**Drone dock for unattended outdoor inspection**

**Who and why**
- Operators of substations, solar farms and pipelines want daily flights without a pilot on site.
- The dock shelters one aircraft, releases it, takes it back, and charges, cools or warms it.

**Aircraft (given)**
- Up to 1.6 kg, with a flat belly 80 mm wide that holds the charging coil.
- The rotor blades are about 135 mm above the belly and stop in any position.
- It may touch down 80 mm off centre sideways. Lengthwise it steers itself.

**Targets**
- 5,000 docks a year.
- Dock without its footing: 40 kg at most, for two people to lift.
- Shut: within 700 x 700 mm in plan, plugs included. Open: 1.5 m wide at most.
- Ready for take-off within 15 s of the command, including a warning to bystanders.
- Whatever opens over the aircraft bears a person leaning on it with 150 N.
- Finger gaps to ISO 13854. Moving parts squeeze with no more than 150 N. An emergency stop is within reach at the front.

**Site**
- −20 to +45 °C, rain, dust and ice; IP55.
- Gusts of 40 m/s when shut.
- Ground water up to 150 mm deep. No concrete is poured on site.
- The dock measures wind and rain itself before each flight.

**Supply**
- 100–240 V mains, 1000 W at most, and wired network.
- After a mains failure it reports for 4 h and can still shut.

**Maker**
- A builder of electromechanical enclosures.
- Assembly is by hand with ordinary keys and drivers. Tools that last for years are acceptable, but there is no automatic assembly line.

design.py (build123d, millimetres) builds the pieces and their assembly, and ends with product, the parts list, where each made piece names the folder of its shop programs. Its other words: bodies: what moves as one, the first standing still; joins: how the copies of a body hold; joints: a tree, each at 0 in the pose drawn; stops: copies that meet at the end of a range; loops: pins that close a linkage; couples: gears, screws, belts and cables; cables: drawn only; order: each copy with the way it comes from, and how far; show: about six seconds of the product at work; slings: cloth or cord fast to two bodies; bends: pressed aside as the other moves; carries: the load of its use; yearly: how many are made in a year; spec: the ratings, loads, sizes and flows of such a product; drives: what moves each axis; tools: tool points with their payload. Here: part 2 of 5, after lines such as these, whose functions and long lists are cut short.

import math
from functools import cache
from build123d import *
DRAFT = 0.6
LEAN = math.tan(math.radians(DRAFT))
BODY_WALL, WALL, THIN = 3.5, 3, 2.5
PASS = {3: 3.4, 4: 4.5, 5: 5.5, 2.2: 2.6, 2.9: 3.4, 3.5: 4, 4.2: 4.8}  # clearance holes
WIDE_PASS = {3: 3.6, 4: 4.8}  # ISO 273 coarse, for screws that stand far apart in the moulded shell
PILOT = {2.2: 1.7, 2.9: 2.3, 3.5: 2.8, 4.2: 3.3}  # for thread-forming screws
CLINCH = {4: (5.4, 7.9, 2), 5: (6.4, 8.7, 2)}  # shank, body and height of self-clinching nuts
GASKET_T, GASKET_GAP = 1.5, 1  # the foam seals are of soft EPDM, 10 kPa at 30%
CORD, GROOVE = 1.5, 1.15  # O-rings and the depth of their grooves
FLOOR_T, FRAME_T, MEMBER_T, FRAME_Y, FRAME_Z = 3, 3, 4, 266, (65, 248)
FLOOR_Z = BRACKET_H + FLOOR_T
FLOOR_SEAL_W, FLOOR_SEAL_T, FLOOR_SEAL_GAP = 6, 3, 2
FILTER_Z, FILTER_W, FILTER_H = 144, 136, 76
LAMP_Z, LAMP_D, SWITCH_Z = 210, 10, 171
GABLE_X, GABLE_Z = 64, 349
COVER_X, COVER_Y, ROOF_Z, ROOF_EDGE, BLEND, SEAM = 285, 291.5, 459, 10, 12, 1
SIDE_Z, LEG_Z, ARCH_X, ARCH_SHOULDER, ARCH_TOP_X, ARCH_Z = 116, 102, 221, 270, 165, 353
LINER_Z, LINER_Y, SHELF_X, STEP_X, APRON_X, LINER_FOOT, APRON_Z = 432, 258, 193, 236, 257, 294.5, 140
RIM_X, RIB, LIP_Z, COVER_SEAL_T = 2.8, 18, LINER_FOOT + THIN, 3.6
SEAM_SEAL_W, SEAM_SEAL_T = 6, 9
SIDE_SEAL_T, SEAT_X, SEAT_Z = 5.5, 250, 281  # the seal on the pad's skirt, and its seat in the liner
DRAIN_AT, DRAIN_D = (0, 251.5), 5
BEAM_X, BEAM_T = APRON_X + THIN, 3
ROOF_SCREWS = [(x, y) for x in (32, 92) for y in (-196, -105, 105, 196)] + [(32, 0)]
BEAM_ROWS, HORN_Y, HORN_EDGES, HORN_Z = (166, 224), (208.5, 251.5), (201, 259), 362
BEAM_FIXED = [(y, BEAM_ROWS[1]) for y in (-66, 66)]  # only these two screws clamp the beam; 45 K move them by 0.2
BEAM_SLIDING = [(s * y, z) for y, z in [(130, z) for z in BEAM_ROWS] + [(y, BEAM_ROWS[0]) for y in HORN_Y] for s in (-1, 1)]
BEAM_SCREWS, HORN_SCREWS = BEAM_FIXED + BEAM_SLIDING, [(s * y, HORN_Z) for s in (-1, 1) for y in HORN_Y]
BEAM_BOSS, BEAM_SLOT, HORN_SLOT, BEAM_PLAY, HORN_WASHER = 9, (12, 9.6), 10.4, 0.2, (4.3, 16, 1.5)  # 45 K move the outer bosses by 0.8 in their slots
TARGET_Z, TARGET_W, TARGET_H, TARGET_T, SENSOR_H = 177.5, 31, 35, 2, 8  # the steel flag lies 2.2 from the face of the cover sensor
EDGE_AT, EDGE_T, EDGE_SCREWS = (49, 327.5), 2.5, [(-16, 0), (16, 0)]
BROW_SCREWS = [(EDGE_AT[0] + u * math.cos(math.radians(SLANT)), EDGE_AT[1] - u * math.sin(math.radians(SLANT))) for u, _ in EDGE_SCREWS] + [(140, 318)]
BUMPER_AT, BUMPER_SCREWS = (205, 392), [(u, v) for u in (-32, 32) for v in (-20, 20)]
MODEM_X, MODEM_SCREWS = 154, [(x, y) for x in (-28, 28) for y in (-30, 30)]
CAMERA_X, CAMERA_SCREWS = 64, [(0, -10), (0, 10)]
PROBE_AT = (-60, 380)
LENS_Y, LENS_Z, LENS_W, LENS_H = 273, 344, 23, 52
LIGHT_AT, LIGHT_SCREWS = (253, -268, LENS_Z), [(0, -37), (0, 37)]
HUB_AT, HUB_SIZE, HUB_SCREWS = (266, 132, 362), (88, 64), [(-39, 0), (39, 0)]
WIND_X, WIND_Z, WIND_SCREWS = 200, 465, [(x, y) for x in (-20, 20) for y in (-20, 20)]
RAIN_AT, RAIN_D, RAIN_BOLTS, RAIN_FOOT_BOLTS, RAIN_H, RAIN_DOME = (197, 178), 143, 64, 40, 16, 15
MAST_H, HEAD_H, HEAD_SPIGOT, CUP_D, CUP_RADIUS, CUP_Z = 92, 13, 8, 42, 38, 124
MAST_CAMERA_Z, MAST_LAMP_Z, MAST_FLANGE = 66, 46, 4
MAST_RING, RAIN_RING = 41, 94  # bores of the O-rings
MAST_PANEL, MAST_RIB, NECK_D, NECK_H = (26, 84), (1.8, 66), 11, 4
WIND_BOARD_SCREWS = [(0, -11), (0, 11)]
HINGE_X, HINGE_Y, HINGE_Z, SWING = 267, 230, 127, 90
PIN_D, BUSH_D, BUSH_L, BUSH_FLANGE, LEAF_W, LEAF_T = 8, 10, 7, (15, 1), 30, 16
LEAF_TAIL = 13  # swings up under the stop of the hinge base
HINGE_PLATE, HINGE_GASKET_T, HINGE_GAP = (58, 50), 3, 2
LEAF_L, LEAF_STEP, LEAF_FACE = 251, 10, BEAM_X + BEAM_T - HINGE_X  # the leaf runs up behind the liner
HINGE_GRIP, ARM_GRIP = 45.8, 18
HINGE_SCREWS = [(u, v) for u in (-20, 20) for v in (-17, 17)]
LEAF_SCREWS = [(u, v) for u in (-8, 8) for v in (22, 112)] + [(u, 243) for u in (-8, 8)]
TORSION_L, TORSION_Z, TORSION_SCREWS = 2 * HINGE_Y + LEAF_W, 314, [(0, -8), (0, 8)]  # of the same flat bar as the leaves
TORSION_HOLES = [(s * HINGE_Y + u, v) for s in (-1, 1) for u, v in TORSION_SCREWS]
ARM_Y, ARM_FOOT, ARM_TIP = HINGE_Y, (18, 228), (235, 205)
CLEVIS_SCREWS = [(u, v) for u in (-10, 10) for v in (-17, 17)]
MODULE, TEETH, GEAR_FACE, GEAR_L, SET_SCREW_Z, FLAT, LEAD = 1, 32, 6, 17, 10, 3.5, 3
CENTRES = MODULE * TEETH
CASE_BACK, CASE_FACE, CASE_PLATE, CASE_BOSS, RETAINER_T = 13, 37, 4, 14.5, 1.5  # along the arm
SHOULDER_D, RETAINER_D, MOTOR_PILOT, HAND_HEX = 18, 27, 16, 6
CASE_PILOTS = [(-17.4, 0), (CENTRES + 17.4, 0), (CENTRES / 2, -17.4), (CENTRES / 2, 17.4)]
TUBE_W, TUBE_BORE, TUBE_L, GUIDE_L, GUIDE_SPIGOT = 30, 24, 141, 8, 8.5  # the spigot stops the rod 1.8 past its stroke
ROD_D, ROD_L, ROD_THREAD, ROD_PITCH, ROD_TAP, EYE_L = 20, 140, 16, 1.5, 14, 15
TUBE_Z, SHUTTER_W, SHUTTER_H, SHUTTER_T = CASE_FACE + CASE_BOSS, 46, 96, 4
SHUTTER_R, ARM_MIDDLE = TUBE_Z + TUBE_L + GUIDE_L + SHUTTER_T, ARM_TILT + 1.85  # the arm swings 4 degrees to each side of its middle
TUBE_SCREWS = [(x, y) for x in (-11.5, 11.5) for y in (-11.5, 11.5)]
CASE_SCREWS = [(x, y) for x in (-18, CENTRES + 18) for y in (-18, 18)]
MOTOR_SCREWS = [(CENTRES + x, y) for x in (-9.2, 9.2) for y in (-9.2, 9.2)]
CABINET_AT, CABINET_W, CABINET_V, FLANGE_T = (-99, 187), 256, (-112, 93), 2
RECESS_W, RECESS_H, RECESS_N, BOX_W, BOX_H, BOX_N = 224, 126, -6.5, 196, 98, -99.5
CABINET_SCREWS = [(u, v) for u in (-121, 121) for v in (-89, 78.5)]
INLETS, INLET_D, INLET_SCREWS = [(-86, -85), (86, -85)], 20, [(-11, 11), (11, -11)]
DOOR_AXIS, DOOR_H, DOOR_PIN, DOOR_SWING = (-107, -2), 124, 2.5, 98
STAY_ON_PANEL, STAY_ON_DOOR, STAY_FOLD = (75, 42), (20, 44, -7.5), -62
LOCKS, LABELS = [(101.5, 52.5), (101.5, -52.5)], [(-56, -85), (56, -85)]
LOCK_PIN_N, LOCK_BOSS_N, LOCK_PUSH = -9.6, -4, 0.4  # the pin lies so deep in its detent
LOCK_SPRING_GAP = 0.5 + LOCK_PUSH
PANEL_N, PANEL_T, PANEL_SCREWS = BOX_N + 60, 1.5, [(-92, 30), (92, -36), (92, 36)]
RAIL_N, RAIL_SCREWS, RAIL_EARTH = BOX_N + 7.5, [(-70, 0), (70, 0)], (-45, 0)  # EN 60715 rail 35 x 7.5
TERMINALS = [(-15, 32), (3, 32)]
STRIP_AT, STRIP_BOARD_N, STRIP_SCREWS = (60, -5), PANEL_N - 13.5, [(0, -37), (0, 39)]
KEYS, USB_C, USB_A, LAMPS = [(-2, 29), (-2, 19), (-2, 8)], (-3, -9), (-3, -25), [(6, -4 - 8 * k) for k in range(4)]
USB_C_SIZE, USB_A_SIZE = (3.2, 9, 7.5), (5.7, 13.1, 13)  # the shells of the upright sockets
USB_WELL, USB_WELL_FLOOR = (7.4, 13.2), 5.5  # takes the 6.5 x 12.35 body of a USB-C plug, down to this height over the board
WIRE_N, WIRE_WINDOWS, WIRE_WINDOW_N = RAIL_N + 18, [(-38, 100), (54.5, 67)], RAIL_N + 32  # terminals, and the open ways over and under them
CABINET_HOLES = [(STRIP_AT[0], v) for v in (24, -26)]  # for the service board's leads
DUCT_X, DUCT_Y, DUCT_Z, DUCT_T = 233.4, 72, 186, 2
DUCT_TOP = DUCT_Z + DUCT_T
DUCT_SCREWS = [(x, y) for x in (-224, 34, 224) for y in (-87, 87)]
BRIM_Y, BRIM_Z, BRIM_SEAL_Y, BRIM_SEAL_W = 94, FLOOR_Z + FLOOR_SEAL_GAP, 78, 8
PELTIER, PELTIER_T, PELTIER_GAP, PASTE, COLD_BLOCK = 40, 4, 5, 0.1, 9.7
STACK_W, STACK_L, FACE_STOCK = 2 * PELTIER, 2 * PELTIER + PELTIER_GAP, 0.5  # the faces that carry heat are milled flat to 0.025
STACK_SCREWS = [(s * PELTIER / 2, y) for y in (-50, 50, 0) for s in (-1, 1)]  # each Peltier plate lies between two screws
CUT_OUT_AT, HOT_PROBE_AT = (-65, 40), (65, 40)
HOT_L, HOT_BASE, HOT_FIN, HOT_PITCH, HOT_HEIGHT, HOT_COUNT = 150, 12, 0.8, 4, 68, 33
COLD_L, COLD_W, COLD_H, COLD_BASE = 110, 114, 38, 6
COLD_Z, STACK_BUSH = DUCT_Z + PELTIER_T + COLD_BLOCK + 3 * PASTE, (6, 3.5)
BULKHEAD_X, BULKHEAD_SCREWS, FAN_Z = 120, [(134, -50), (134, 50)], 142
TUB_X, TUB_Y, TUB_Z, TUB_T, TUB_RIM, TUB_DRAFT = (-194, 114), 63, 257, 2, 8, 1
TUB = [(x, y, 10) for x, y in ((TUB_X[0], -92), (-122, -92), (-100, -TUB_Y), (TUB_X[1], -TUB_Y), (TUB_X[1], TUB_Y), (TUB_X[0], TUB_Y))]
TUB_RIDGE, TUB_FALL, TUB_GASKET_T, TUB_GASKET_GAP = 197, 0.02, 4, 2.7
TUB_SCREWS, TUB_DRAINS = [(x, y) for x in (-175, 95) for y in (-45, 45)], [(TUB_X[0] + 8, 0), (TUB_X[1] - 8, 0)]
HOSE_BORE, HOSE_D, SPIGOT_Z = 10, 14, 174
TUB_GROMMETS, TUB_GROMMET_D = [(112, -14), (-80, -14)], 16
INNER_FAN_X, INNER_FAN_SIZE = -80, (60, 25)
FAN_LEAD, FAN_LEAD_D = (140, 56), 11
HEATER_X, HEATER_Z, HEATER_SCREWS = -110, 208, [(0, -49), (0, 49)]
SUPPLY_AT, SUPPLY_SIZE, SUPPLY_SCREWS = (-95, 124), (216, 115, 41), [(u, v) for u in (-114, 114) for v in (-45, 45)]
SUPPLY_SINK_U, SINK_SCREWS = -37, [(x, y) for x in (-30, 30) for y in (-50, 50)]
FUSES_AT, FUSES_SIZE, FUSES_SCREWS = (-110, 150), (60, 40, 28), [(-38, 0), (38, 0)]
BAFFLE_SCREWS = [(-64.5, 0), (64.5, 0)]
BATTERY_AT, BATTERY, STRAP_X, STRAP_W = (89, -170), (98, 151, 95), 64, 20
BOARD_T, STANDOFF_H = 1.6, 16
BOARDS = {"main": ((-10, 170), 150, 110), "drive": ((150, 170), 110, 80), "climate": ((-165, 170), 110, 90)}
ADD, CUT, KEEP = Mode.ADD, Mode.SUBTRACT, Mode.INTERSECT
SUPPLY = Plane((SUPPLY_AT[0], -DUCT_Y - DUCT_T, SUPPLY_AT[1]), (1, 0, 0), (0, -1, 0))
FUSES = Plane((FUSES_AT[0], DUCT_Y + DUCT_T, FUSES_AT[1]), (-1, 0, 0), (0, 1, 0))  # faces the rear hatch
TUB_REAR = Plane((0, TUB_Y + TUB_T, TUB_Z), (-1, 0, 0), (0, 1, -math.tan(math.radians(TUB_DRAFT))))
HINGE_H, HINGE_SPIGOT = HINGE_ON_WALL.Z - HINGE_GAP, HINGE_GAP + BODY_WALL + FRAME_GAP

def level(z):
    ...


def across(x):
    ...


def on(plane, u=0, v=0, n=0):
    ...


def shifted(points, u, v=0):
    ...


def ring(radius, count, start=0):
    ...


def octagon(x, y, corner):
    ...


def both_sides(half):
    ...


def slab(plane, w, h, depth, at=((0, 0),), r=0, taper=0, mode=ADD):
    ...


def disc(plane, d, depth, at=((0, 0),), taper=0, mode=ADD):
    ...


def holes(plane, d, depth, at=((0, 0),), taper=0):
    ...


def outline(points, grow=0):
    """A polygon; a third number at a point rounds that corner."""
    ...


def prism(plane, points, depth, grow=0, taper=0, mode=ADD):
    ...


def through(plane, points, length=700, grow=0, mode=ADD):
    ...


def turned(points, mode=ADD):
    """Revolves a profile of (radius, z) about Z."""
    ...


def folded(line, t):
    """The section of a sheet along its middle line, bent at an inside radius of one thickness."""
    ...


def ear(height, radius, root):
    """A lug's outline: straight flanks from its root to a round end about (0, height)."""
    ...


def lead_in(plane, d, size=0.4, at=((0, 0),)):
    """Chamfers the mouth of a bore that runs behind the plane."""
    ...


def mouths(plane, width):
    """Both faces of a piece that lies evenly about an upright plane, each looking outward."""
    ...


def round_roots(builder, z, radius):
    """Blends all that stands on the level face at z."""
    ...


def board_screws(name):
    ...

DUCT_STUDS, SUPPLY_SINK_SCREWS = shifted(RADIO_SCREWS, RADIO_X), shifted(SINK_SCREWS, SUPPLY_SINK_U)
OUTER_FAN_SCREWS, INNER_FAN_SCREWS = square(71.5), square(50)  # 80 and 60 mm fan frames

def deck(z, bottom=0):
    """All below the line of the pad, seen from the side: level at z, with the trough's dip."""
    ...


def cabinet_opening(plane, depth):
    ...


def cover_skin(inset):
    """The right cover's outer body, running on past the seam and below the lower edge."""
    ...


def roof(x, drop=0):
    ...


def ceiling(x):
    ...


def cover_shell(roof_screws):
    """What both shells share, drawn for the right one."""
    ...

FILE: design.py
def light_bosses():
    places = shifted(LIGHT_SCREWS, *LIGHT_AT[1:])
    with BuildPart() as p:
        disc(across(COVER_X), 6.8, LIGHT_AT[0] - COVER_X, places, DRAFT)
        holes(across(LIGHT_AT[0]), PILOT[2.9], 15, places, 0.5)
        add(cover_skin(WALL / 2), mode=KEEP)
    return p.part


def make_right_cover_shell():
    with BuildPart() as p:
        cover_shell(ROOF_SCREWS + shifted(MODEM_SCREWS, MODEM_X))
    return p.part


def wind_seat(inset, mode=ADD):
    low = roof(WIND_X, 1.5 + inset)
    disc(level(low), 76 - inset / 2 + 2 * (WIND_Z - inset - low) * math.tan(math.radians(60)), WIND_Z - inset - low, [(WIND_X, 0)], 60, mode)


def make_left_cover_shell():
    with BuildPart() as p:
        cover_shell(ROOF_SCREWS)
        wind_seat(0)
        wind_seat(WALL, CUT)
        screws = shifted(WIND_SCREWS, WIND_X)
        disc(level(WIND_Z - 1), 8.4, -8.5, screws, 1)
        holes(level(WIND_Z), 4, -8, screws)
        holes(level(WIND_Z), 20, -12, [(WIND_X, 0), RAIN_AT])
        holes(level(WIND_Z), PASS[4], -12, shifted(ring(RAIN_FOOT_BOLTS, 4, 45), *RAIN_AT))
        mirror(about=Plane.YZ, mode=Mode.REPLACE)
    return p.part


@cache
def cabin(grow, flared):
    """The room inside a liner. The left one flares at the seam, so that the right one's rib swings in under it."""
    thinner = 0.6 * grow  # the rib tapers toward its tip
    mouth = [(24, ceiling(24)), (-18, LINER_Z + 34), (-60, LINER_Z + 35)] if flared else [(RIM_X, ceiling(RIM_X)), (-60, ceiling(-60) - thinner)]
    wide = [(24, LINER_Y - 24 * LEAN), (-18, LINER_Y + 30), (-60, LINER_Y + 31)] if flared else [(RIM_X, LINER_Y - RIM_X * LEAN), (-60, LINER_Y + 60 * LEAN - thinner)]
    plan = [(300, LINER_Y - 300 * LEAN)] + wide
    with BuildPart() as p:
        through(Plane.XZ, [(-60, 100), (STEP_X, 100), (STEP_X, 326), (SHELF_X + 8, 332), (SHELF_X, 342), (SHELF_X, ceiling(SHELF_X))] + mouth, grow=grow)
        prism(Plane.XY, plan + [(x, -y) for x, y in reversed(plan)], 500, grow, mode=KEEP)
        add(apron_room(grow))
        slab(across(APRON_X - 5), 160 + 2 * grow, 120 + 2 * grow, 23 + grow, [(0, APRON_Z)], r=12 + grow, taper=5)  # air way over the filter
    return p.part


def apron_room(grow):
    with BuildPart() as p:
        for x, z in ((SEAT_X, LINER_FOOT), (APRON_X, SEAT_Z)):
            prism(across(STEP_X - 1 + grow), deck(z - THIN, 110), x - STEP_X + 1, grow + THIN, 1)
    return p.part


def seam_rim(inset, low):
    return both_sides([(COVER_Y - inset, low), (COVER_Y - inset, ROOF_Z - ROOF_EDGE - 0.42 * inset), (COVER_Y - ROOF_EDGE - 0.42 * inset, ROOF_Z - inset)])


def liner(flared):
    """What both liners share, drawn for the right one."""
    if flared:
        edge = [(RIM_X, 452), (RIM_X, ARCH_Z + 6), (27, ARCH_Z + 6), (27, 329)]
    else:
        edge = [(-RIB, 452), (-RIB, ARCH_Z + 32), (RIM_X, ARCH_Z + 6), (RIM_X, ARCH_Z - 2)]
    add(cabin(THIN, flared))
    through(Plane.XZ, edge + [(GABLE_X, LIP_Z), (STEP_X, LIP_Z), (STEP_X, APRON_Z), (300, APRON_Z), (300, 452)], 552, mode=KEEP)
    prism(across(RIM_X), seam_rim(WALL + 1, ARCH_Z + 6), THIN)
    add(cabin(0, flared), mode=CUT)
    apron = across(APRON_X - 1)
    holes(apron, PASS[4.2], 5, BEAM_SCREWS)
    holes(apron, DRAIN_D, 5, [DRAIN_AT])
    slab(apron, 38, 50, 5, [(ARM_Y, ARM_TIP[1])], r=4, mode=CUT)
    slab(apron, TARGET_W + 3, TARGET_H + 3, 5, [(-ARM_Y, TARGET_Z)], r=3, mode=CUT)
    holes(apron, 12, 5, [q for s in (-1, 1) for q in shifted(LEAF_SCREWS[:4], s * HINGE_Y, HINGE_Z)])
    bosses = [q for s in (-1, 1) for q in shifted(BUMPER_SCREWS, s * BUMPER_AT[0], BUMPER_AT[1])]
    disc(across(SHELF_X + 1), 7.4, 10, bosses, 1)
    holes(across(SHELF_X), PILOT[3.5], 12, bosses, 0.5)
    for s in (-1, 1):
        holes(Plane.XZ.offset(s * LINER_Y - 6), PASS[3.5], 12, BROW_SCREWS)
    holes(level(LINER_Z - 5), PASS[3.5], 10, ROOF_SCREWS)


LINER_CABLE_HOLES = [(CAMERA_X + 10, 0), (MODEM_X + 8, 0)]


def make_right_liner():
    with BuildPart() as p:
        liner(False)
        holes(level(LINER_Z - 5), PASS[3.5], 10, shifted(MODEM_SCREWS, MODEM_X))
        holes(level(LINER_Z - 5), PASS[3], 10, shifted(CAMERA_SCREWS, CAMERA_X))
        holes(level(LINER_Z - 5), 8, 10, LINER_CABLE_HOLES)
    return p.part


def make_left_liner():
    with BuildPart() as p:
        liner(True)
        holes(across(SHELF_X - 1), 12.2, 5, [PROBE_AT])
        mirror(about=Plane.YZ, mode=Mode.REPLACE)
    return p.part


@cache
def brow_skin(inset):
    with BuildPart() as p:
        prism(Plane.XY, [(SEAM, ARCH_Z + 5), (SEAM, ARCH_Z - 0.5), (GABLE_X + 1, LINER_FOOT), (STEP_X + 1, LINER_FOOT), (STEP_X + 1, ARCH_Z + 5)], 30, -inset, 1)
        through(Plane.YZ, [(LINER_FOOT - 16, -10), (LINER_FOOT - 16, 13), (ARCH_Z + 5, 27.5), (ARCH_Z + 10, 27.5), (ARCH_Z + 10, -10)], grow=-inset, mode=KEEP)
    return p.part


def brow_bosses():
    with BuildPart() as p:
        disc(level(30), 7.8, -30, BROW_SCREWS, DRAFT)
        slab(level(30), 2, 80, -30, [(100, 326)], taper=DRAFT)  # parts the cabin from the cover's hollow
        for place, depth in zip(BROW_SCREWS, (21.5, 17.5, 17.5)):
            holes(Plane.XY, PILOT[3.5], depth, [place], 0.5)
        add(brow_skin(1), mode=KEEP)
    return p.part


@cache
def make_brow():
    """The dark band in the arch: right front and left rear."""
    with BuildPart() as p:
        add(brow_skin(0))
        add(brow_skin(THIN), mode=CUT)
        add(brow_bosses())
    return p.part


def make_mirrored_brow():
    with BuildPart() as p:
        add(make_brow())
        mirror(about=Plane.YZ, mode=Mode.REPLACE)
    return p.part


def make_seam_seal():
    with BuildPart() as p:
        prism(Plane.XY, seam_rim(WALL + 1, ARCH_Z + 7) + seam_rim(WALL + 1 + SEAM_SEAL_W, ARCH_Z + 7)[::-1], SEAM_SEAL_T)
    return p.part


GABLE_SEAL_Y, GABLE_SEAL_Z = (263.5, 284), ARCH_Z + 3


def make_gable_seal():
    """Fills the seam between the brows, from the cover seal up to the seam seal."""
    nose = [(SEAM + (y - LINER_Y - THIN) * math.tan(math.radians(1 + DRAFT)), y) for y in GABLE_SEAL_Y]
    with BuildPart() as p:
        through(Plane.XY, nose + [(-1.7 * x, y) for x, y in reversed(nose)], 8)
    return p.part


def make_rim_seal():
    with BuildPart() as p:
        prism(Plane.XY, seam_rim(WALL - 1.25, ARCH_Z + 7) + seam_rim(WALL + 3.75, ARCH_Z + 7)[::-1], 6)
    return p.part


def notch(edge, y, z, width):
    """A slot for a boss at (y, z) that is open to an upright edge, in rising order."""
    root = y + math.copysign(BEAM_SLOT[0] / 2, y - edge)
    return [(edge, z - width / 2, 1.5), (root, z - width / 2, 4), (root, z + width / 2, 4), (edge, z + width / 2, 1.5)]


def make_cover_beam():
    x, top, (inner, outer) = BEAM_X + BEAM_T / 2, HINGE_Z + LEAF_L, HORN_EDGES
    horn = [*notch(outer, HORN_Y[1], BEAM_ROWS[0], BEAM_SLOT[1]), *notch(outer, HORN_Y[1], HORN_Z, HORN_SLOT), (outer, top, 3), (inner, top, 3), *notch(inner, HORN_Y[0], HORN_Z, HORN_SLOT)[::-1]]
    with BuildPart() as p:
        prism(across(BEAM_X), both_sides([(86, 206, 8), (86, APRON_Z, 3), (outer, APRON_Z, 3), *horn, (inner, 248, 8), (168, 248, 3), (168, 238, 2), (160, 238)]), BEAM_T)
        through(Plane.XZ, folded([(x, 230), (x, 248), (BEAM_X + 19, 248)], BEAM_T), 320)
        holes(across(BEAM_X), PASS[4.2], BEAM_T, BEAM_FIXED)
        holes(across(BEAM_X), PASS[5], BEAM_T, shifted(TORSION_HOLES, 0, TORSION_Z))
        slab(across(BEAM_X), *BEAM_SLOT, BEAM_T, BEAM_SLIDING[:-2], r=4, mode=CUT)
        for s in (-1, 1):
            holes(across(BEAM_X), PASS[5], BEAM_T, shifted(LEAF_SCREWS, s * HINGE_Y, HINGE_Z))
            holes(across(BEAM_X), PASS[4], BEAM_T, shifted(CLEVIS_SCREWS, s * ARM_Y, ARM_TIP[1]))
    return p.part


def make_torsion_bar():
    """Ties the two hinge leaves together, so that the rod at the rear shuts the front of the cover too"""
    with BuildPart() as p:
        slab(Plane.XY, TORSION_L, LEAF_W, LEAF_T)
        holes(Plane.XY, PASS[5], LEAF_T, TORSION_HOLES)
    return p.part


TARGET_SCREWS = shifted(CLEVIS_SCREWS[::2], 0, ARM_TIP[1] - TARGET_Z)


def make_sensor_target():  # screwed through the beam into the front hinge leaf
    with BuildPart() as p:
        slab(Plane.XY, TARGET_W, TARGET_H, TARGET_T, r=2.5)
        holes(Plane.XY, PASS[4], TARGET_T, TARGET_SCREWS)
    return p.part


def make_blade_bumper():
    with BuildPart() as p:
        slab(Plane.XY, 90, 70, 16, r=4, taper=2)
        through(Plane.YZ, [(-36, 0), (-36, 3), (-8, 12, 20), (26, 14, 6), (36, 6), (36, 0)], mode=KEEP)
        holes(level(16), 8, -12, BUMPER_SCREWS, 1)
        holes(Plane.XY, PASS[3.5], 5, BUMPER_SCREWS)
    return p.part


def make_edge_bumper():
    with BuildPart() as p:
        prism(Plane.XY, both_sides([(31, -11, 2), (22, 11, 3)]), EDGE_T)
        holes(Plane.XY, PASS[3.5], EDGE_T, EDGE_SCREWS)
    return p.part


def make_status_lens():
    """Z is the way in which it enters its window; its face lies at 45 degrees."""
    skew = WALL * math.sqrt(2)
    with BuildPart() as flange:
        slab(level(-30), LENS_W / math.sqrt(2) + 4.5, LENS_H + 8, 60, r=4, taper=DRAFT)
        through(Plane.XZ, [(-20, -20 - skew), (20, 20 - skew), (20, 18 - skew), (-20, -22 - skew)], mode=KEEP)
    with BuildPart() as p:
        slab(level(-20), LENS_W / math.sqrt(2) + 0.2, LENS_H + 0.2, 40, r=4, taper=DRAFT)
        through(Plane.XZ, [(-20, -20), (20, 20), (20, 19 - skew), (-20, -21 - skew)], mode=KEEP)
        add(flange.part)
    return p.part


def make_modem_compartment():
    with BuildPart() as p:
        slab(Plane.XY, 74, 50, 38, r=6, taper=1.5)
        slab(Plane.XY, 12, 72, 36, [(x, 0) for x, _ in MODEM_SCREWS[::2]], r=5.8, taper=DRAFT)
        holes(level(36), 8, THIN - 36, MODEM_SCREWS, DRAFT)
        slab(level(38), 58, 30, -0.5, r=2, mode=CUT)
        slab(Plane.XY, 70, 46, 36, r=4, taper=1.5, mode=CUT)
        slab(level(35), 2.6, 24, 4, [(5 * k, 0) for k in range(-5, 6)], mode=CUT)
        holes(Plane.XY, PASS[3.5], THIN, MODEM_SCREWS)
    return p.part


# ---------------------------------------------------------------- weather gauges

def ring_groove(bore):
    r = (bore + CORD) / 2
    return [(r - 1.1, 0), (r - 1, GROOVE), (r + 1, GROOVE), (r + 1.1, 0)]


def make_wind_mast():
    width, top = MAST_PANEL
    with BuildPart() as panel:
        turned([(19, 2), (21.6, 2), (20.7, top), (19, top + 2)])
        slab(Plane.XY, 20, width, MAST_H, [(-20, 0)], taper=1, mode=KEEP)
    with BuildPart() as p:
        turned([(18, 0), *ring_groove(MAST_RING), (36, 0), (35.9, MAST_FLANGE, 1), (20.8, MAST_FLANGE, 1.5), (19.8, MAST_H), (17, MAST_H)])
        add(panel.part)
        slab(across(-19.5), *MAST_RIB, -3, [(y, MAST_H / 2) for y in (-5, 5)], r=0.6, taper=3)  # ribs on the panel, with a thumb notch
        through(Plane.XZ, [(-23, MAST_H / 2 - 12), (-21.1, MAST_H / 2 - 8), (-21.1, MAST_H / 2 + 8), (-23, MAST_H / 2 + 12)], mode=CUT)
        holes(Plane.XY, PASS[3], 4, WIND_SCREWS)
        holes(across(10), 12.2, 15, [(0, MAST_CAMERA_Z)])
        holes(across(10), LAMP_D + 0.2, 15, [(0, MAST_LAMP_Z)])
    return p.part


WIND_HEAD = [(16.4, -HEAD_SPIGOT), (16.9, 0.5 - HEAD_SPIGOT), (16.9, 0), (21.5, 0), (22, 0.5), (22, 3), (21, 4), (21, HEAD_H - 3), (19, HEAD_H - 1.5), (NECK_D / 2, HEAD_H), (NECK_D / 2, HEAD_H + NECK_H)]
WIND_BEARING, WIND_SEAT, WIND_BORE = (4, 9, 4, 5.6), 17, 9.02  # 684: bore, outside, width, inner ring; both rings slide home and are bonded


def make_wind_head():
    """The crown sheds the rain, and the neck stands up inside the skirt of the hub."""
    top = HEAD_H + NECK_H
    with BuildPart() as p:
        turned([(3.8, -HEAD_SPIGOT)] + WIND_HEAD + [(4.8, top), (WIND_BORE / 2, top - 0.3), (WIND_BORE / 2, HEAD_H - WIND_SEAT), (3.8, HEAD_H - WIND_SEAT)])
        holes(level(-HEAD_SPIGOT), 3, 7, WIND_BOARD_SCREWS)
        holes(level(-HEAD_SPIGOT), 2.5, 9, WIND_BOARD_SCREWS)
    return p.part


def tube(bore, outside, length):
    with BuildPart() as p:
        disc(Plane.XY, outside, length)
        holes(Plane.XY, bore, length)
    return p.part


BEARING_SPACER, HUB_SPACER = (7, 8.9, 8), (4.1, 5.5, NECK_H + 2)


def make_bearing_spacer():
    return tube(*BEARING_SPACER)


def make_hub_spacer():
    return tube(*HUB_SPACER)


WIND_SPINDLE = [(3.5, -7), (3.5, -5), (2.7, -5), (2.7, 0), (1.99, 0), (1.99, 29.6), (1.6, 30)]
WIND_HUB, HUB_BORE, HUB_DEPTH, SKIRT_D = [(7, 0), (7, 22), (7.7, 22), (7.7, 24), (6.7, 25)], 4.03, 13, NECK_D + 1
HUB_Z = MAST_H + HEAD_H + 1


def solid_of(profile):
    with BuildPart() as p:
        turned([(0, profile[0][1])] + profile + [(0, profile[-1][1])])
    return p.part


def make_wind_spindle():
    return solid_of(WIND_SPINDLE)


def make_wind_hub():
    with BuildPart() as p:
        add(solid_of(WIND_HUB))
        holes(Plane.XY, SKIRT_D, NECK_H)
        holes(Plane.XY, HUB_BORE, HUB_DEPTH)
        for k in range(3):
            floor = on(Plane(Rot(0, 0, 120 * k) * across(2).location), 0, CUP_Z - HUB_Z)
            holes(floor, 4, 6)
            holes(floor, 4, -1.1, taper=59)
    return p.part


def make_wind_cup():
    r = CUP_D / 2
    with BuildPart() as p:
        disc(across(2.5 - CUP_RADIUS), 3.9, CUP_RADIUS - r + 1)
        turned([(0, -2.5), (r - 0.1, -2.5), (r, 0), (r - 0.1, 2.5), (5, 19), (0, 19)])
        turned([(0, -2.5), (r - 1.3, -2.5), (r - 1.5, 2.1), (4.4, 17.7), (0, 17.7)], CUT)
    return p.part


def make_rain_gauge_base(drilled=True):
    with BuildPart() as p:
        turned([(10, 0), *ring_groove(RAIN_RING), (56, 0, 2), (57, RAIN_H - 5, 1.5), (RAIN_D / 2 - 0.2, RAIN_H - 5), (RAIN_D / 2, RAIN_H), (54.5, RAIN_H), (53, 3, 1.5), (10, 3)])
        feet = ring(RAIN_FOOT_BOLTS, 4, 45)
        disc(level(2), 9, 7, feet, 3)
        round_roots(p, 3, 1)
        disc(level(RAIN_H), 6, GASKET_GAP, ring(RAIN_BOLTS, 6, 30), 5)
        if drilled:
            holes(Plane.XY, 4, 9, feet)
            holes(level(RAIN_H + GASKET_GAP), 3, -6, ring(RAIN_BOLTS, 6, 30))
    return p.part


RAIN_CAP_T = 0.8
RAIN_CAP = [(0, RAIN_DOME - RAIN_CAP_T), (43, RAIN_DOME - RAIN_CAP_T, 8), (52, 0, 3), (RAIN_D / 2, 0)]  # its underside


def make_rain_gauge_cap(pierced=True):
    below = RAIN_CAP[1:-1] + [(90, 0), (90, -10), (-10, -10), (-10, RAIN_CAP[0][1])]
    with BuildPart() as p:
        with BuildSketch(Plane.XZ):
            add(outline(below, RAIN_CAP_T))
            add(outline(below), mode=CUT)
            Rectangle(RAIN_D / 2, 30, align=Align.MIN, mode=KEEP)
        revolve(axis=Axis.Z)
        if pierced:
            holes(Plane.XY, PASS[3], 2, ring(RAIN_BOLTS, 6, 30))
    return p.part


def make_rain_gasket():
    with BuildPart() as p:
        add(tube(110, RAIN_D - 1, GASKET_T))
        holes(Plane.XY, 6.2, GASKET_T, ring(RAIN_BOLTS, 6, 30))
    return p.part


# ---------------------------------------------------------------- hinges and arms

def lugs(height, root, gap, t, taper):
    """Two drafted lugs on z = 0, with the pin along X at that height."""
    with BuildPart() as p:
        slab(Plane.XY, t, 60, height + 10, [(s * (gap + t) / 2, 0) for s in (-1, 1)], taper=taper)
        through(Plane.YZ, ear(height, 8, root), mode=KEEP)
    return p.part


def bush_bore(width):
    holes(Plane.XZ.offset(-width), BUSH_D, 2 * width)
    for mouth in mouths(Plane.XZ, width):
        lead_in(mouth, BUSH_D)


def make_hinge_base(drilled=True):
    sweep, stop = math.hypot(LEAF_TAIL, LEAF_T / 2) + 0.4, HINGE_H - LEAF_T / 2 - 0.6
    with BuildPart() as p:
        slab(Plane.XY, *HINGE_PLATE, 4, r=5, taper=3)
        add(lugs(HINGE_H, 10.5, LEAF_W + 2 * BUSH_FLANGE[1] + 0.8, 6.6, 1.5))
        round_roots(p, 4, 1)
        slab(level(4), 42, 10, stop - 4, [(0, LEAF_T / 2 + 1.5)], taper=35)  # the stop on which the open cover rests
        slab(level(stop), LEAF_W + 2.6, LEAF_T + 0.44, HINGE_H - sweep - stop, r=0.5, taper=1, mode=CUT)  # room for the leaf's tail
        holes(level(stop), 10.4, 3 - stop, HINGE_SCREWS, 3)
        disc(Plane.XY, 9.6, -HINGE_SPIGOT, HINGE_SCREWS, 2)  # spigots that bear on the frame through the shell
        if drilled:
            holes(level(-HINGE_SPIGOT), PASS[5], 10, HINGE_SCREWS)
            holes(across(-40), PIN_D, 80, [(0, HINGE_H)])
            for mouth in mouths(Plane.YZ, HINGE_GRIP - 0.6):
                lead_in(on(mouth, 0, HINGE_H), PIN_D)
    return p.part


def make_hinge_gasket():
    with BuildPart() as p:
        slab(Plane.XY, *HINGE_PLATE, HINGE_GASKET_T, r=5)
        holes(Plane.XY, 9.8, HINGE_GASKET_T, HINGE_SCREWS)
    return p.part


LEAF_TAPS = {5: LEAF_SCREWS + shifted(TORSION_SCREWS, 0, TORSION_Z - HINGE_Z), 4: shifted(CLEVIS_SCREWS, 0, ARM_TIP[1] - HINGE_Z)}


def make_hinge_leaf():
    """The lever on which hinge pin, rod and cover meet."""
    with BuildPart() as p:
        slab(level(-LEAF_TAIL), LEAF_T, LEAF_W, LEAF_L + LEAF_TAIL)
        slab(level(LEAF_STEP), 10, 2 * LEAF_W, LEAF_L, [(LEAF_FACE - 5, 0)], mode=CUT)
        bush_bore(LEAF_W)
        for d, places in LEAF_TAPS.items():
            holes(across(LEAF_FACE), d, LEAF_T, places)
    return p.part


def make_rod_bracket(drilled=True):
    with BuildPart() as p:
        slab(Plane.XY, 34, 46, 4, r=4, taper=3)
        add(lugs(BEAM_X - ARM_TIP[0], 11.5, 7, 5.7, 1))
        round_roots(p, 4, 1)
        if drilled:
            holes(Plane.XY, PASS[4], 4, CLEVIS_SCREWS)
            holes(across(-40), PIN_D, 80, [(0, BEAM_X - ARM_TIP[0])])
            for mouth in mouths(Plane.YZ, ARM_GRIP - 0.4):
                lead_in(on(mouth, 0, BEAM_X - ARM_TIP[0]), PIN_D)
    return p.part


def pin_profile(grip):
    r = PIN_D / 2 - 0.025
    return [(5, -2.5), (5, 0), (r, 0), (r, grip), (3.5, grip), (3.5, grip + 0.95), (r, grip + 0.95), (r, grip + 2.5), (r - 0.7, grip + 3.2)]  # DIN 6799 groove 7


def make_hinge_pin():
    return solid_of(pin_profile(HINGE_GRIP))


def make_arm_pin():
    return solid_of(pin_profile(ARM_GRIP))


# In the arm's pieces Z runs along the rod from the foot's pin

def make_gear_cover(drilled=True):
    middle = [(CENTRES / 2, 0)]
    with BuildPart() as lug:
        slab(level(CASE_BACK + 1), 40, BUSH_L + 0.4, -30, taper=1)
        through(Plane.XZ, [(u, CASE_BACK + 1 - v, *r) for u, v, *r in ear(CASE_BACK + 1, 8.5, 11)], mode=KEEP)
    with BuildPart() as p:
        slab(level(CASE_FACE), CENTRES + 45, 45, -3, middle, r=4.5, taper=3)
        slab(level(CASE_FACE), CENTRES + 43.5, 43.5, CASE_BACK - CASE_FACE, middle, r=20.5, taper=2)
        add(lug.part)
        round_roots(p, CASE_BACK, 1)
        slab(level(CASE_FACE), CENTRES + 39, 39, CASE_BACK + 3 - CASE_FACE, middle, r=18.3, taper=2, mode=CUT)
        fillet(p.edges().filter_by_position(Axis.Z, CASE_BACK + 2.9, CASE_BACK + 3.1), 1)
        holes(level(CASE_BACK), 9, 3, [(CENTRES, 0)], 2)  # the motor's shaft stands out, for a spanner
        if drilled:
            bush_bore(BUSH_L)
            holes(level(CASE_FACE), PASS[3], -3, CASE_SCREWS)
    return p.part


THRUST_BEARING = (8, 22, 11, 12.5)  # 30/8: bore, outside, width, inner ring
BEARING_Z = TUBE_Z - RETAINER_T - THRUST_BEARING[2]


def make_gear_plate(machined=True):
    with BuildPart() as p:
        slab(Plane.XY, CENTRES + 45, 45, CASE_PLATE, [(CENTRES / 2, 0)], r=4.5, taper=3)
        slab(Plane.XY, TUBE_W + 1, TUBE_W + 1, CASE_BOSS, r=4, taper=2)
        round_roots(p, CASE_PLATE, 0.6)
        disc(Plane.XY, 4, -1.5, CASE_PILOTS, 10)  # they centre the gear cover
        holes(level(CASE_BOSS), THRUST_BEARING[1] - 0.8, BEARING_Z - TUBE_Z + 0.4, taper=2)  # as cored
        holes(level(CASE_PLATE), SHOULDER_D - 0.8, -CASE_PLATE, taper=4)
        holes(level(CASE_PLATE), MOTOR_PILOT - 0.8, -CASE_PLATE, [(CENTRES, 0)], 4)
        if machined:
            holes(Plane.XY, SHOULDER_D, CASE_BOSS)
            holes(level(CASE_BOSS), THRUST_BEARING[1], BEARING_Z - TUBE_Z)
            holes(level(CASE_BOSS), RETAINER_D, -RETAINER_T - 0.5)
            lead_in(level(CASE_BOSS - RETAINER_T - 0.5), THRUST_BEARING[1])
            holes(Plane.XY, MOTOR_PILOT, CASE_PLATE, [(CENTRES, 0)])
            holes(Plane.XY, PASS[3], CASE_BOSS, TUBE_SCREWS + MOTOR_SCREWS)
            holes(Plane.XY, 3, CASE_PLATE, CASE_SCREWS)
    return p.part


RETAINER = [(RETAINER_D / 2 - 0.03, 0), (RETAINER_D / 2 - 0.03, RETAINER_T), (TUBE_BORE / 2 - 0.05, RETAINER_T), (TUBE_BORE / 2 - 0.05, 3), (TUBE_BORE / 2 - 0.55, 3.5)]


def make_bearing_retainer():
    """Holds the bearing down, and centres the tube on it."""
    with BuildPart() as p:
        add(solid_of(RETAINER))
        holes(Plane.XY, SHOULDER_D, RETAINER[-1][1])
    return p.part


def make_arm_tube():
    with BuildPart() as p:
        slab(Plane.XY, TUBE_W, TUBE_W, TUBE_L, r=3.5)
        holes(Plane.XY, TUBE_BORE, TUBE_L)
        for z, way in ((0, 1), (TUBE_L, -1)):
            holes(level(z), 3, 10 * way, TUBE_SCREWS)
            holes(level(z), 2.5, 12 * way, TUBE_SCREWS)
    return p.part


WIPER = (ROD_D, 25, 3)


def make_rod_guide():
    with BuildPart() as p:
        slab(Plane.XY, TUBE_W, TUBE_W, GUIDE_L, r=3.5, taper=DRAFT)
        disc(Plane.XY, TUBE_BORE - 0.4, -GUIDE_SPIGOT, taper=DRAFT)
        for z in (-GUIDE_SPIGOT, GUIDE_L):
            holes(level(z), ROD_D + 0.3 + 2 * abs(z) * LEAN, -z, taper=DRAFT)
        holes(level(GUIDE_L), WIPER[1], -WIPER[2])
        holes(Plane.XY, 3.2, GUIDE_L, TUBE_SCREWS)
    return p.part


def about_foot(radius, width, mode=ADD):
    """A cylinder about the pin of the arm's foot, seen from the face of the rod guide."""
    disc(Plane.XZ.offset(-width / 2), 2 * radius, width, [(0, SHUTTER_T - SHUTTER_R)], mode=mode)


def make_rod_shutter():
    """Keeps the wiper in, and slides under the lip of the boot as the arm swings."""
    with BuildPart() as p:
        about_foot(SHUTTER_R, 2 * SHUTTER_W)
        about_foot(SHUTTER_R - WALL, 2 * SHUTTER_W, CUT)
        slab(level(-10), SHUTTER_H, SHUTTER_W, 20, r=6, mode=KEEP)
        slab(Plane.XY, TUBE_W, TUBE_W, 2, r=3.5)
        holes(Plane.XY, ROD_D + 2, SHUTTER_T)
        holes(Plane.XY, PASS[3], RETAINER_T, TUBE_SCREWS)
        holes(level(SHUTTER_T), 6, RETAINER_T - SHUTTER_T, TUBE_SCREWS, 1)
    return p.part


def make_push_rod():
    with BuildPart() as p:
        add(tube(ROD_THREAD - ROD_PITCH, ROD_D, ROD_L))
        chamfer([e for e in p.edges().filter_by(GeomType.CIRCLE) if e.radius > 9], 0.5)
        holes(Plane.XY, ROD_THREAD, ROD_TAP)
        holes(level(ROD_L), ROD_THREAD, -ROD_TAP)
    return p.part


EYE_FLAT = -12
ROD_EYE = [(6.8, -EYE_L - 12), (8, -EYE_L - 10.8), (8, -EYE_L - 3), (6.8, -EYE_L - 3), (6.8, -EYE_L), (ROD_D / 2, -EYE_L), (ROD_D / 2, 3), (5, 8)]


def make_rod_eye():
    with BuildPart() as p:
        add(solid_of(ROD_EYE))
        slab(level(EYE_FLAT), 30, 10, 30, [(0, s * (BUSH_L / 2 + 5)) for s in (-1, 1)], mode=CUT)
        bush_bore(BUSH_L)
    return p.part


BACKLASH, GEAR_BORE = 0.08, 8.02
GEAR_BLANK = [(MODULE * (TEETH / 2 + 1), 0), (MODULE * (TEETH / 2 + 1), GEAR_FACE), (9, GEAR_FACE), (9, GEAR_L - 3), (6, GEAR_L - 3), (6, GEAR_L)]

def make_spur_gear():
    pitch = MODULE * TEETH / 2
    base, root, tip = pitch * math.cos(math.radians(20)), pitch - 1.25 * MODULE, pitch + 1.2 * MODULE
    involute = lambda r: math.tan(math.acos(base / r)) - math.acos(base / r)
    half_gap = lambda r: (math.pi * MODULE / 2 + BACKLASH) / (2 * pitch) + involute(max(r, base)) - involute(pitch)
    flank = [(r * math.cos(half_gap(r)), r * math.sin(half_gap(r))) for r in (root, base, pitch, tip)]
    with BuildSketch() as gap:
        with BuildLine():
            for s in (-1, 1):
                a, b, c, d = [(x, s * y) for x, y in flank]
                Line(a, b)
                ThreePointArc(b, c, d)
            for x, y in (flank[0], flank[-1]):
                Line((x, -y), (x, y))
        make_face()
    with BuildPart() as p:
        add(solid_of(GEAR_BLANK))
        with BuildSketch():
            with PolarLocations(0, TEETH):
                add(gap.sketch)
        extrude(amount=GEAR_FACE, dir=(0, 0, 1), mode=CUT)
        holes(Plane.XY, GEAR_BORE, GEAR_L)
        holes(across(0), 4, 10, [(0, SET_SCREW_Z)])
    return p.part


# ---------------------------------------------------------------- cabinet

def wire_windows(mode):
    for u, width in WIRE_WINDOWS:
        slab(level(BOX_N - THIN), width, 14, WIRE_WINDOW_N - BOX_N + THIN, [(u, s * BOX_H / 2) for s in (-1, 1)], r=2, taper=1, mode=mode)


def make_cabinet(drilled=True):
    with BuildPart() as p:
        slab(Plane.XY, CABINET_W, CABINET_V[1] - CABINET_V[0], FLANGE_T, [(0, sum(CABINET_V) / 2)], r=10)
        slab(Plane.XY, RECESS_W + 2 * THIN, RECESS_H + 2 * THIN, RECESS_N - THIN, r=4, taper=1)
        slab(level(RECESS_N), BOX_W + 2 * THIN, BOX_H + 2 * THIN, BOX_N - RECESS_N - THIN, r=12.5, taper=DRAFT)
        slab(level(FLANGE_T), RECESS_W, RECESS_H, RECESS_N - FLANGE_T, r=1.5, taper=1, mode=CUT)
        slab(level(RECESS_N), BOX_W, BOX_H, BOX_N - RECESS_N, r=10, taper=DRAFT, mode=CUT)
        wire_windows(CUT)
        slab(level(FLANGE_T), 28, 20, -0.3, LABELS, r=2, mode=CUT)
        holes(Plane.XY, WIDE_PASS[4], FLANGE_T, CABINET_SCREWS)
        holes(Plane.XY, INLET_D + 0.4, FLANGE_T, INLETS)
        holes(Plane.XY, WIDE_PASS[3], FLANGE_T, [q for at in INLETS for q in shifted(INLET_SCREWS, *at)])
        holes(level(RECESS_N), 5.8, -THIN, LOCKS)
        for (u, v), s in zip(LOCKS, (1, -1)):  # stops, keyholes, ramps and detents of the quarter-turn locks
            slab(level(RECESS_N - 1), 2.4, 2.4, -4.5, [(u - 2.25, v + 6 * s), (u + 6, v - 2.25 * s)], taper=1)
            slab(level(RECESS_N), 11.8, 3, -THIN, [(u + 2.6, v + 0.46 * s)], mode=CUT)
            prism(across(u + 1.3), [(v + a * s, RECESS_N - THIN + n) for a, n in ((1.5, 0), (1.5, 1.7), (5.5, 0))], 7.2, mode=CUT)
            through(Plane.XZ.offset(-v - 8 * s), [(u + a, RECESS_N - THIN + n) for a, n in ((-0.9, 0), (0, 0.62), (0.9, 0))], 12, mode=CUT)
        back = level(BOX_N)
        holes(back, PASS[3], -THIN, PANEL_SCREWS)
        holes(back, PASS[4], -THIN, RAIL_SCREWS)
        holes(back, 14, -THIN, [RAIL_EARTH])  # the earth screw clamps metal only
        holes(back, 11, -THIN, CABINET_HOLES)
        if drilled:
            for s in (-1, 1):
                holes(Plane.XZ.offset(s * (RECESS_H / 2 - 2)), DOOR_PIN, s * 6, [DOOR_AXIS])
    return p.part


HANDLE_U, DOOR_BEAD = 69, octagon(103, 54, 10.8)


def make_cabinet_door(drilled=True):
    u, n = DOOR_AXIS
    with BuildPart() as p:
        slab(level(-4), RECESS_W - 2, DOOR_H, FLANGE_T + 4, r=3.5, taper=1)
        prism(level(-4), [(108.5, -59.5, 2), (108.5, 59.5, 2), (u + 4, 59.5), (u + 4, 52), (u - 1, 52), (u - 1, -52), (u + 4, -52), (u + 4, -59.5)], 3.5, taper=1, mode=CUT)
        prism(level(-0.5), DOOR_BEAD, -1.8, taper=3)  # presses into the gasket
        prism(level(-2.4), DOOR_BEAD, 1.9, -2.1, 3, CUT)
        through(Plane.XZ, [(u - 3, -4), (u - 4, n - 0.1), (u - 4, FLANGE_T, 4), (120, FLANGE_T), (120, -4)], mode=KEEP)
        slab(Plane.XY, 51, 67, -10.5, [(HANDLE_U, 0)], r=6.5, taper=2)
        slab(level(FLANGE_T), 31, 62, -10, [(HANDLE_U - 7.5, 0)], r=4, taper=2, mode=CUT)  # finger wells, with the grip between them
        slab(level(FLANGE_T), 11.5, 62, -10, [(HANDLE_U + 17.2, 0)], r=4, taper=2, mode=CUT)
        disc(Plane.XY, 8.6, LOCK_BOSS_N, LOCKS, 1)
        holes(level(FLANGE_T), 5.3, LOCK_BOSS_N - FLANGE_T, LOCKS, 0.5)
        holes(level(FLANGE_T), 12, -LOCK_SPRING_GAP, LOCKS)
        slab(Plane.XY, 14, 2.8, -12, [STAY_ON_DOOR[:2]], taper=1)  # eye of the stay
        if drilled:
            holes(Plane.XZ.offset(-STAY_ON_DOOR[1] - 2), 2.5, 4, [STAY_ON_DOOR[::2]])
            for s in (-1, 1):
                holes(Plane.XZ.offset(s * (DOOR_H / 2 + 1)), DOOR_PIN + 0.2, -s * 8, [DOOR_AXIS])
    return p.part


def make_door_gasket():
    with BuildPart() as p:
        prism(Plane.XY, [(*c, 2) for c in octagon(105, 56, 14)], 6)
        slab(Plane.XY, BOX_W + 1, BOX_H + 1, 6, r=10.5, mode=CUT)
    return p.part


def make_cabinet_gasket():
    with BuildPart() as p:
        slab(Plane.XY, CABINET_W - 1, CABINET_V[1] - CABINET_V[0] - 1, GASKET_T, [(0, sum(CABINET_V) / 2)], r=9.5)
        cabinet_opening(Plane.XY, GASKET_T)
        holes(Plane.XY, 6, GASKET_T, CABINET_SCREWS)
    return p.part


def make_lock_cap():  # shuts a keyhole from behind
    with BuildPart() as p:
        slab(Plane.XY, 15.6, 15.6, 6.2, r=4.2, taper=1)
        slab(Plane.XY, 13.2, 13.2, 5, r=3, taper=1, mode=CUT)
    return p.part


LOCK_STUD = [(2, -15), (2.5, -14.5), (2.5, 0), (5.7, 0), (5.7, 1.6), (5, 2.3)]
LOCK_GROOVE = (4, LOCK_BOSS_N - FLANGE_T - 0.05, LOCK_BOSS_N - FLANGE_T - 0.8)  # DIN 6799 groove 4


def make_lock_stud():
    with BuildPart() as p:
        add(solid_of(LOCK_STUD))
        d, top, foot = LOCK_GROOVE
        turned([(d / 2, foot), (d, foot), (d, top), (d / 2, top)], CUT)
        hexagon(level(LOCK_STUD[-1][1]), 2.5, -2, CUT)
        holes(Plane.XZ.offset(-3), 1.98, 6, [(0, LOCK_PIN_N - FLANGE_T)])
    return p.part


def make_switch_panel():
    with BuildPart() as p:
        slab(Plane.XY, BOX_W - 2, BOX_H - 2, PANEL_T, r=10)
        slab(Plane.XY, 101, 46, PANEL_T, [(-38.2, 0)], r=0.8, mode=CUT)  # DIN 43880 cut-outs
        slab(Plane.XY, 69, 46, PANEL_T, [(55.8, 0)], r=0.8, mode=CUT)
        slab(Plane.XY, 17, 83, PANEL_T, [(STRIP_AT[0], STRIP_AT[1] + 1)], r=2, mode=CUT)
        holes(Plane.XY, 6, PANEL_T, TERMINALS)
        holes(Plane.XY, 3, PANEL_T, [STAY_ON_PANEL])
        holes(Plane.XY, PASS[3], PANEL_T, PANEL_SCREWS)
    return p.part


BEZEL_DEPTH = STRIP_BOARD_N + BOARD_T - PANEL_N - PANEL_T


def usb_well(mode):
    slab(level(2), *USB_WELL, BEZEL_DEPTH + USB_WELL_FLOOR - 2, [USB_C], r=1, taper=DRAFT, mode=mode)


def make_service_bezel():
    with BuildPart() as p:
        slab(Plane.XY, 21, 87, 2, [(0, 1)], r=2)
        disc(Plane.XY, 5.2, BEZEL_DEPTH, STRIP_SCREWS, DRAFT)
        holes(level(BEZEL_DEPTH), PILOT[2.2], 12, STRIP_SCREWS, 0.5)
        slab(Plane.XY, 9.4, 8.4, 2, KEYS[:2], r=1, mode=CUT)
        holes(Plane.XY, 10, 2, KEYS[2:])
        slab(Plane.XY, USB_WELL[0] + 2.4, USB_WELL[1] + 2.4, BEZEL_DEPTH + USB_WELL_FLOOR - 1.2, [USB_C], r=2.2, taper=DRAFT)
        usb_well(CUT)
        slab(Plane.XY, USB_C_SIZE[0] + 1.4, USB_C_SIZE[1] + 1, BEZEL_DEPTH, [USB_C], r=1.5, mode=CUT)
        slab(Plane.XY, USB_A_SIZE[0] + 1.6, USB_A_SIZE[1] + 1.6, 2, [USB_A], r=0.5, mode=CUT)
        slab(level(2), 10, 33, -0.5, [(USB_C[0], (USB_C[1] + USB_A[1] - 1) / 2)], r=2, mode=CUT)
        holes(Plane.XY, 3, 2, LAMPS)
    return p.part


def make_keypad():
    with BuildPart() as p:
        slab(Plane.XY, 12.4, 33, -1, [(KEYS[0][0], 18.2)], r=1)
        slab(Plane.XY, 9, 8, 3.5, KEYS[:2], r=1, taper=1)
        disc(Plane.XY, 9.6, 3.5, KEYS[2:], 1)
        disc(level(-1), 4, -9.5, KEYS, 2)
        slab(level(-1), 10, 2.2, STRIP_BOARD_N + BOARD_T - PANEL_N - PANEL_T + 1, [(KEYS[0][0], v) for v in (3, 13.5, 24)], taper=1)  # feet on the board
    return p.part


# ---------------------------------------------------------------- climate unit and supply

def hat(half, top, foot, brim, t):
    """A hat section: half its inner width, its inner top, the level of its brims and their outer edge."""
    return folded(both_sides([(brim, foot + t / 2), (half + t / 2, foot + t / 2), (half + t / 2, top + t / 2)]), t)


def make_air_duct():
    roof = level(DUCT_Z)
    with BuildPart() as p:
        through(Plane.YZ, hat(DUCT_Y, DUCT_Z, BRIM_Z, BRIM_Y, DUCT_T), 2 * DUCT_X)
        holes(level(BRIM_Z), PASS[4], DUCT_T, DUCT_SCREWS)
        slab(roof, STACK_W + 4, STACK_L + 4, DUCT_T, r=2, mode=CUT)
        slab(roof, 12, 24, DUCT_T, [CUT_OUT_AT, HOT_PROBE_AT], r=2, mode=CUT)
        holes(roof, PASS[4], DUCT_T, STACK_SCREWS[:4])
        holes(roof, PASS[3.5], DUCT_T, TUB_SCREWS)
        holes(roof, 3, DUCT_T, DUCT_STUDS)
        holes(roof, FAN_LEAD_D, DUCT_T, [FAN_LEAD])
        holes(roof, HOSE_BORE + 1.5, DUCT_T, TUB_DRAINS)
        holes(SUPPLY, 3, -DUCT_T, SUPPLY_SCREWS)
        holes(SUPPLY, PASS[4], -DUCT_T, SUPPLY_SINK_SCREWS)
        holes(FUSES, 3, -DUCT_T, FUSES_SCREWS)
    return p.part


def make_duct_gasket():
    with BuildPart() as p:
        slab(Plane.XY, 166, 142, 10, [(0, FLOOR_Z + 69 - FILTER_Z)], r=2)
        slab(Plane.XY, FILTER_W + 4, FILTER_H + 6, 10, r=8, mode=CUT)
    return p.part


def make_brim_seal():
    """Parts the wet duct from the dry room; its ends run into the gaskets of the duct's mouths."""
    return make_block(2 * DUCT_X - 2, BRIM_SEAL_W, FLOOR_SEAL_T, 0.5)


def make_fin_baffle():
    """Keeps the outside air from passing under the fins."""
    with BuildPart() as p:
        through(Plane.XZ, hat(54, BAFFLE_H, 0, 72, DUCT_T), 2 * DUCT_Y - 2)
        holes(Plane.XY, PASS[4], DUCT_T, BAFFLE_SCREWS)
    return p.part


BAFFLE_H = DUCT_Z - HOT_BASE - HOT_HEIGHT - 1 - DUCT_T - FLOOR_Z
HOT_W = HOT_PITCH * (HOT_COUNT - 1) + HOT_FIN


def make_outer_heat_sink():
    with BuildPart() as p:
        slab(Plane.XY, HOT_L, HOT_W, HOT_BASE)
        slab(level(HOT_BASE), HOT_L, HOT_FIN, HOT_HEIGHT, [(0, HOT_PITCH * (k - (HOT_COUNT - 1) / 2)) for k in range(HOT_COUNT)])
        holes(Plane.XY, 4, 7.5, STACK_SCREWS)
        holes(Plane.XY, 3.3, 9.5, STACK_SCREWS)
    return p.part


COLD_SINK = both_sides([(COLD_W / 2, COLD_BASE), (COLD_W / 2, 0)]) + [(5.5 * k + y, z) for k in range(-10, 11) if k % 9 for y, z in ((-1.1, COLD_BASE), (-0.7, COLD_H), (0.7, COLD_H), (1.1, COLD_BASE))]
SINK_EXTRUSION = [(y, z or -FACE_STOCK) for y, z in COLD_SINK]


def extruded_sink(hole, screws):
    with BuildPart() as p:
        through(Plane.YZ, COLD_SINK, COLD_L)
        holes(Plane.XY, hole, COLD_BASE, screws)
    return p.part


def make_inner_heat_sink():
    return extruded_sink(STACK_BUSH[0], STACK_SCREWS)


def make_supply_heat_sink():
    """Stands in the outside air, clamped with heat paste against the wall that carries the supply's base."""
    return extruded_sink(4, SINK_SCREWS)


def stack_layer(t):
    with BuildPart() as p:
        slab(Plane.XY, STACK_W, STACK_L, t)
        holes(Plane.XY, PELTIER_GAP, t, STACK_SCREWS[4:])
    return p.part


def make_cold_block():
    """Lifts the cold fins off the warm duct, so that foam fits between them."""
    return stack_layer(COLD_BLOCK)


PELTIER_LEADS = (-8, 8)


def make_stack_gasket():
    t = COLD_BLOCK + 2
    with BuildPart() as p:
        slab(Plane.XY, COLD_L - 1, 111, t, r=2, taper=1)
        slab(level(t), STACK_W + 1, STACK_L + 1, -t, taper=1, mode=CUT)
        holes(level(t), PASS[4], -t, STACK_SCREWS[:4], 1)
        slab(Plane.XY, 3.6, 20, 5, [(x, STACK_L / 2 + 8) for x in PELTIER_LEADS], taper=1, mode=CUT)
    return p.part


def make_sink_gasket():
    with BuildPart() as p:
        slab(Plane.XY, COLD_L, COLD_W, GASKET_T, r=3)
        slab(Plane.XY, STACK_W + 1, STACK_L + 1, GASKET_T, r=0.5, mode=CUT)
        holes(Plane.XY, PASS[4], GASKET_T, STACK_SCREWS[:4])
    return p.part


def make_fan_bulkhead():
    """The fan hangs on two pegs and two screws, and comes out through the right filter's opening."""
    x = BULKHEAD_X + DUCT_T / 2
    with BuildPart() as p:
        through(Plane.XZ, folded([(x, DUCT_Z - 1), (x, FLOOR_Z + DUCT_T / 2), (x + 21, FLOOR_Z + DUCT_T / 2)], DUCT_T), 2 * DUCT_Y - 2)
        holes(across(BULKHEAD_X), 76, DUCT_T, [(0, FAN_Z)])
        holes(across(BULKHEAD_X), CLINCH[4][0], DUCT_T, shifted(OUTER_FAN_SCREWS[:2], 0, FAN_Z))
        holes(across(BULKHEAD_X), 4, DUCT_T, shifted(OUTER_FAN_SCREWS[2:], 0, FAN_Z))
        holes(level(FLOOR_Z), PASS[4], DUCT_T, BULKHEAD_SCREWS)
    return p.part


@cache
def tub_room(grow):
    """The floor falls from the fan's seat to both ends, round a plinth for the cold sink."""
    floor = [(INNER_FAN_X + s * (15 + run), TUB_RIDGE - TUB_FALL * run) for s, run in ((-1, 200), (-1, 0), (1, 0), (1, 200))]
    with BuildPart() as p:
        prism(level(TUB_Z), TUB, DUCT_TOP - TUB_Z, grow, TUB_DRAFT)
        through(Plane.XZ, floor + [(floor[-1][0], TUB_Z + 10), (floor[0][0], TUB_Z + 10)], grow=grow, mode=KEEP)
        slab(level(DUCT_TOP), COLD_L + 4 - 2 * grow, 116 - 2 * grow, COLD_Z - GASKET_GAP - DUCT_TOP - grow, r=4 - grow, taper=1, mode=CUT)
    return p.part


def fan_slot():
    """Two channels into which the inner fan drops, each with a web out to the wall."""
    size, depth = INNER_FAN_SIZE
    foot, height = on(level(TUB_RIDGE - 1), INNER_FAN_X), size + 1
    with BuildPart() as p:
        for s in (-1, 1):
            slab(foot, depth + 5.6, 2.6, height, [(0, s * (size / 2 + 1.5))], taper=0.5)
            slab(foot, 2.6, 5.6, height, [(a * (depth / 2 + 1.5), s * size / 2) for a in (-1, 1)], taper=0.5)
            slab(foot, 2.6, 38, height, [(0, s * (size / 2 + 20))], taper=0.5)
        add(tub_room(TUB_T / 2), mode=KEEP)
    return p.part


def make_air_tub():
    """Carries the cabin's air from the return vents to the supply vent, shut off from the electrics. Rain and condensate leave by its two spigots."""
    floor, heater = TUB_RIDGE - 3.5, shifted(HEATER_SCREWS, HEATER_X)
    with BuildPart() as p:
        add(tub_room(TUB_T))
        prism(level(TUB_Z), TUB, -TUB_T, TUB_RIM)
        add(tub_room(0), mode=CUT)
        add(fan_slot())
        slab(level(COLD_Z), STACK_W + 4, STACK_L + 4, -4, r=2, mode=CUT)
        holes(level(COLD_Z), 6, -4, STACK_SCREWS[:4])
        for end in (DUCT_TOP, DUCT_TOP + 11):
            disc(level(floor), 7.5, end - floor, TUB_SCREWS, 1)
        holes(level(DUCT_TOP), PILOT[3.5], 9, TUB_SCREWS)
        disc(level(TUB_RIDGE - 1), 6.5, HEATER_Z - TUB_RIDGE + 1, heater, 1)
        holes(level(HEATER_Z), PILOT[2.9], -10.5, heater, 0.5)
        disc(level(floor), HOSE_BORE + 0.6, SPIGOT_Z - floor, TUB_DRAINS, DRAFT)
        holes(level(TUB_RIDGE), HOSE_BORE - 2.6, SPIGOT_Z - TUB_RIDGE, TUB_DRAINS, DRAFT)
        holes(TUB_REAR.offset(1), TUB_GROMMET_D, -TUB_T - 2, TUB_GROMMETS)
    return p.part


def make_tub_gasket():
    with BuildPart() as p:
        prism(Plane.XY, TUB, TUB_GASKET_T, TUB_RIM - 0.5)
        prism(Plane.XY, TUB, TUB_GASKET_T, 0.5, mode=CUT)
    return p.part


def make_fan_seal():
    with BuildPart() as p:
        slab(Plane.XY, 10, 2 * TUB_Y, TUB_GASKET_T, r=1)
    return p.part


def make_battery_strap():
    end, top = (BATTERY[1] + FLOOR_T) / 2 + 0.3, BATTERY[2] + 3 + FLOOR_T / 2
    with BuildPart() as p:
        through(Plane.XZ, hat(BATTERY[0] / 2 + 0.3, BATTERY[2] + 3, 0, STRAP_X + 9, FLOOR_T), STRAP_W)
        through(Plane.YZ, folded(both_sides([(end, top - 26), (end, top)]), FLOOR_T), STRAP_W)
        holes(Plane.XY, PASS[4], FLOOR_T, [(-STRAP_X, 0), (STRAP_X, 0)])
    return p.part


def make_battery_pad():
    return make_block(BATTERY[0] - 8, STRAP_W, 4)


# ---------------------------------------------------------------- circuit boards

def board(w, h, screws, d=3.2, at=((0, 0),)):
    with BuildPart() as p:
        slab(Plane.XY, w, h, BOARD_T, at)
        holes(Plane.XY, d, BOARD_T, screws)
    return p.part


def floor_board(name):
    (x, y), w, h = BOARDS[name]
    return board(w, h, shifted(board_screws(name), -x, -y))


def make_main_board():
    return floor_board("main")


def make_drive_board():
    return floor_board("drive")


def make_climate_board():
    return floor_board("climate")


def make_cover_board():
    return board(*HUB_SIZE, HUB_SCREWS)
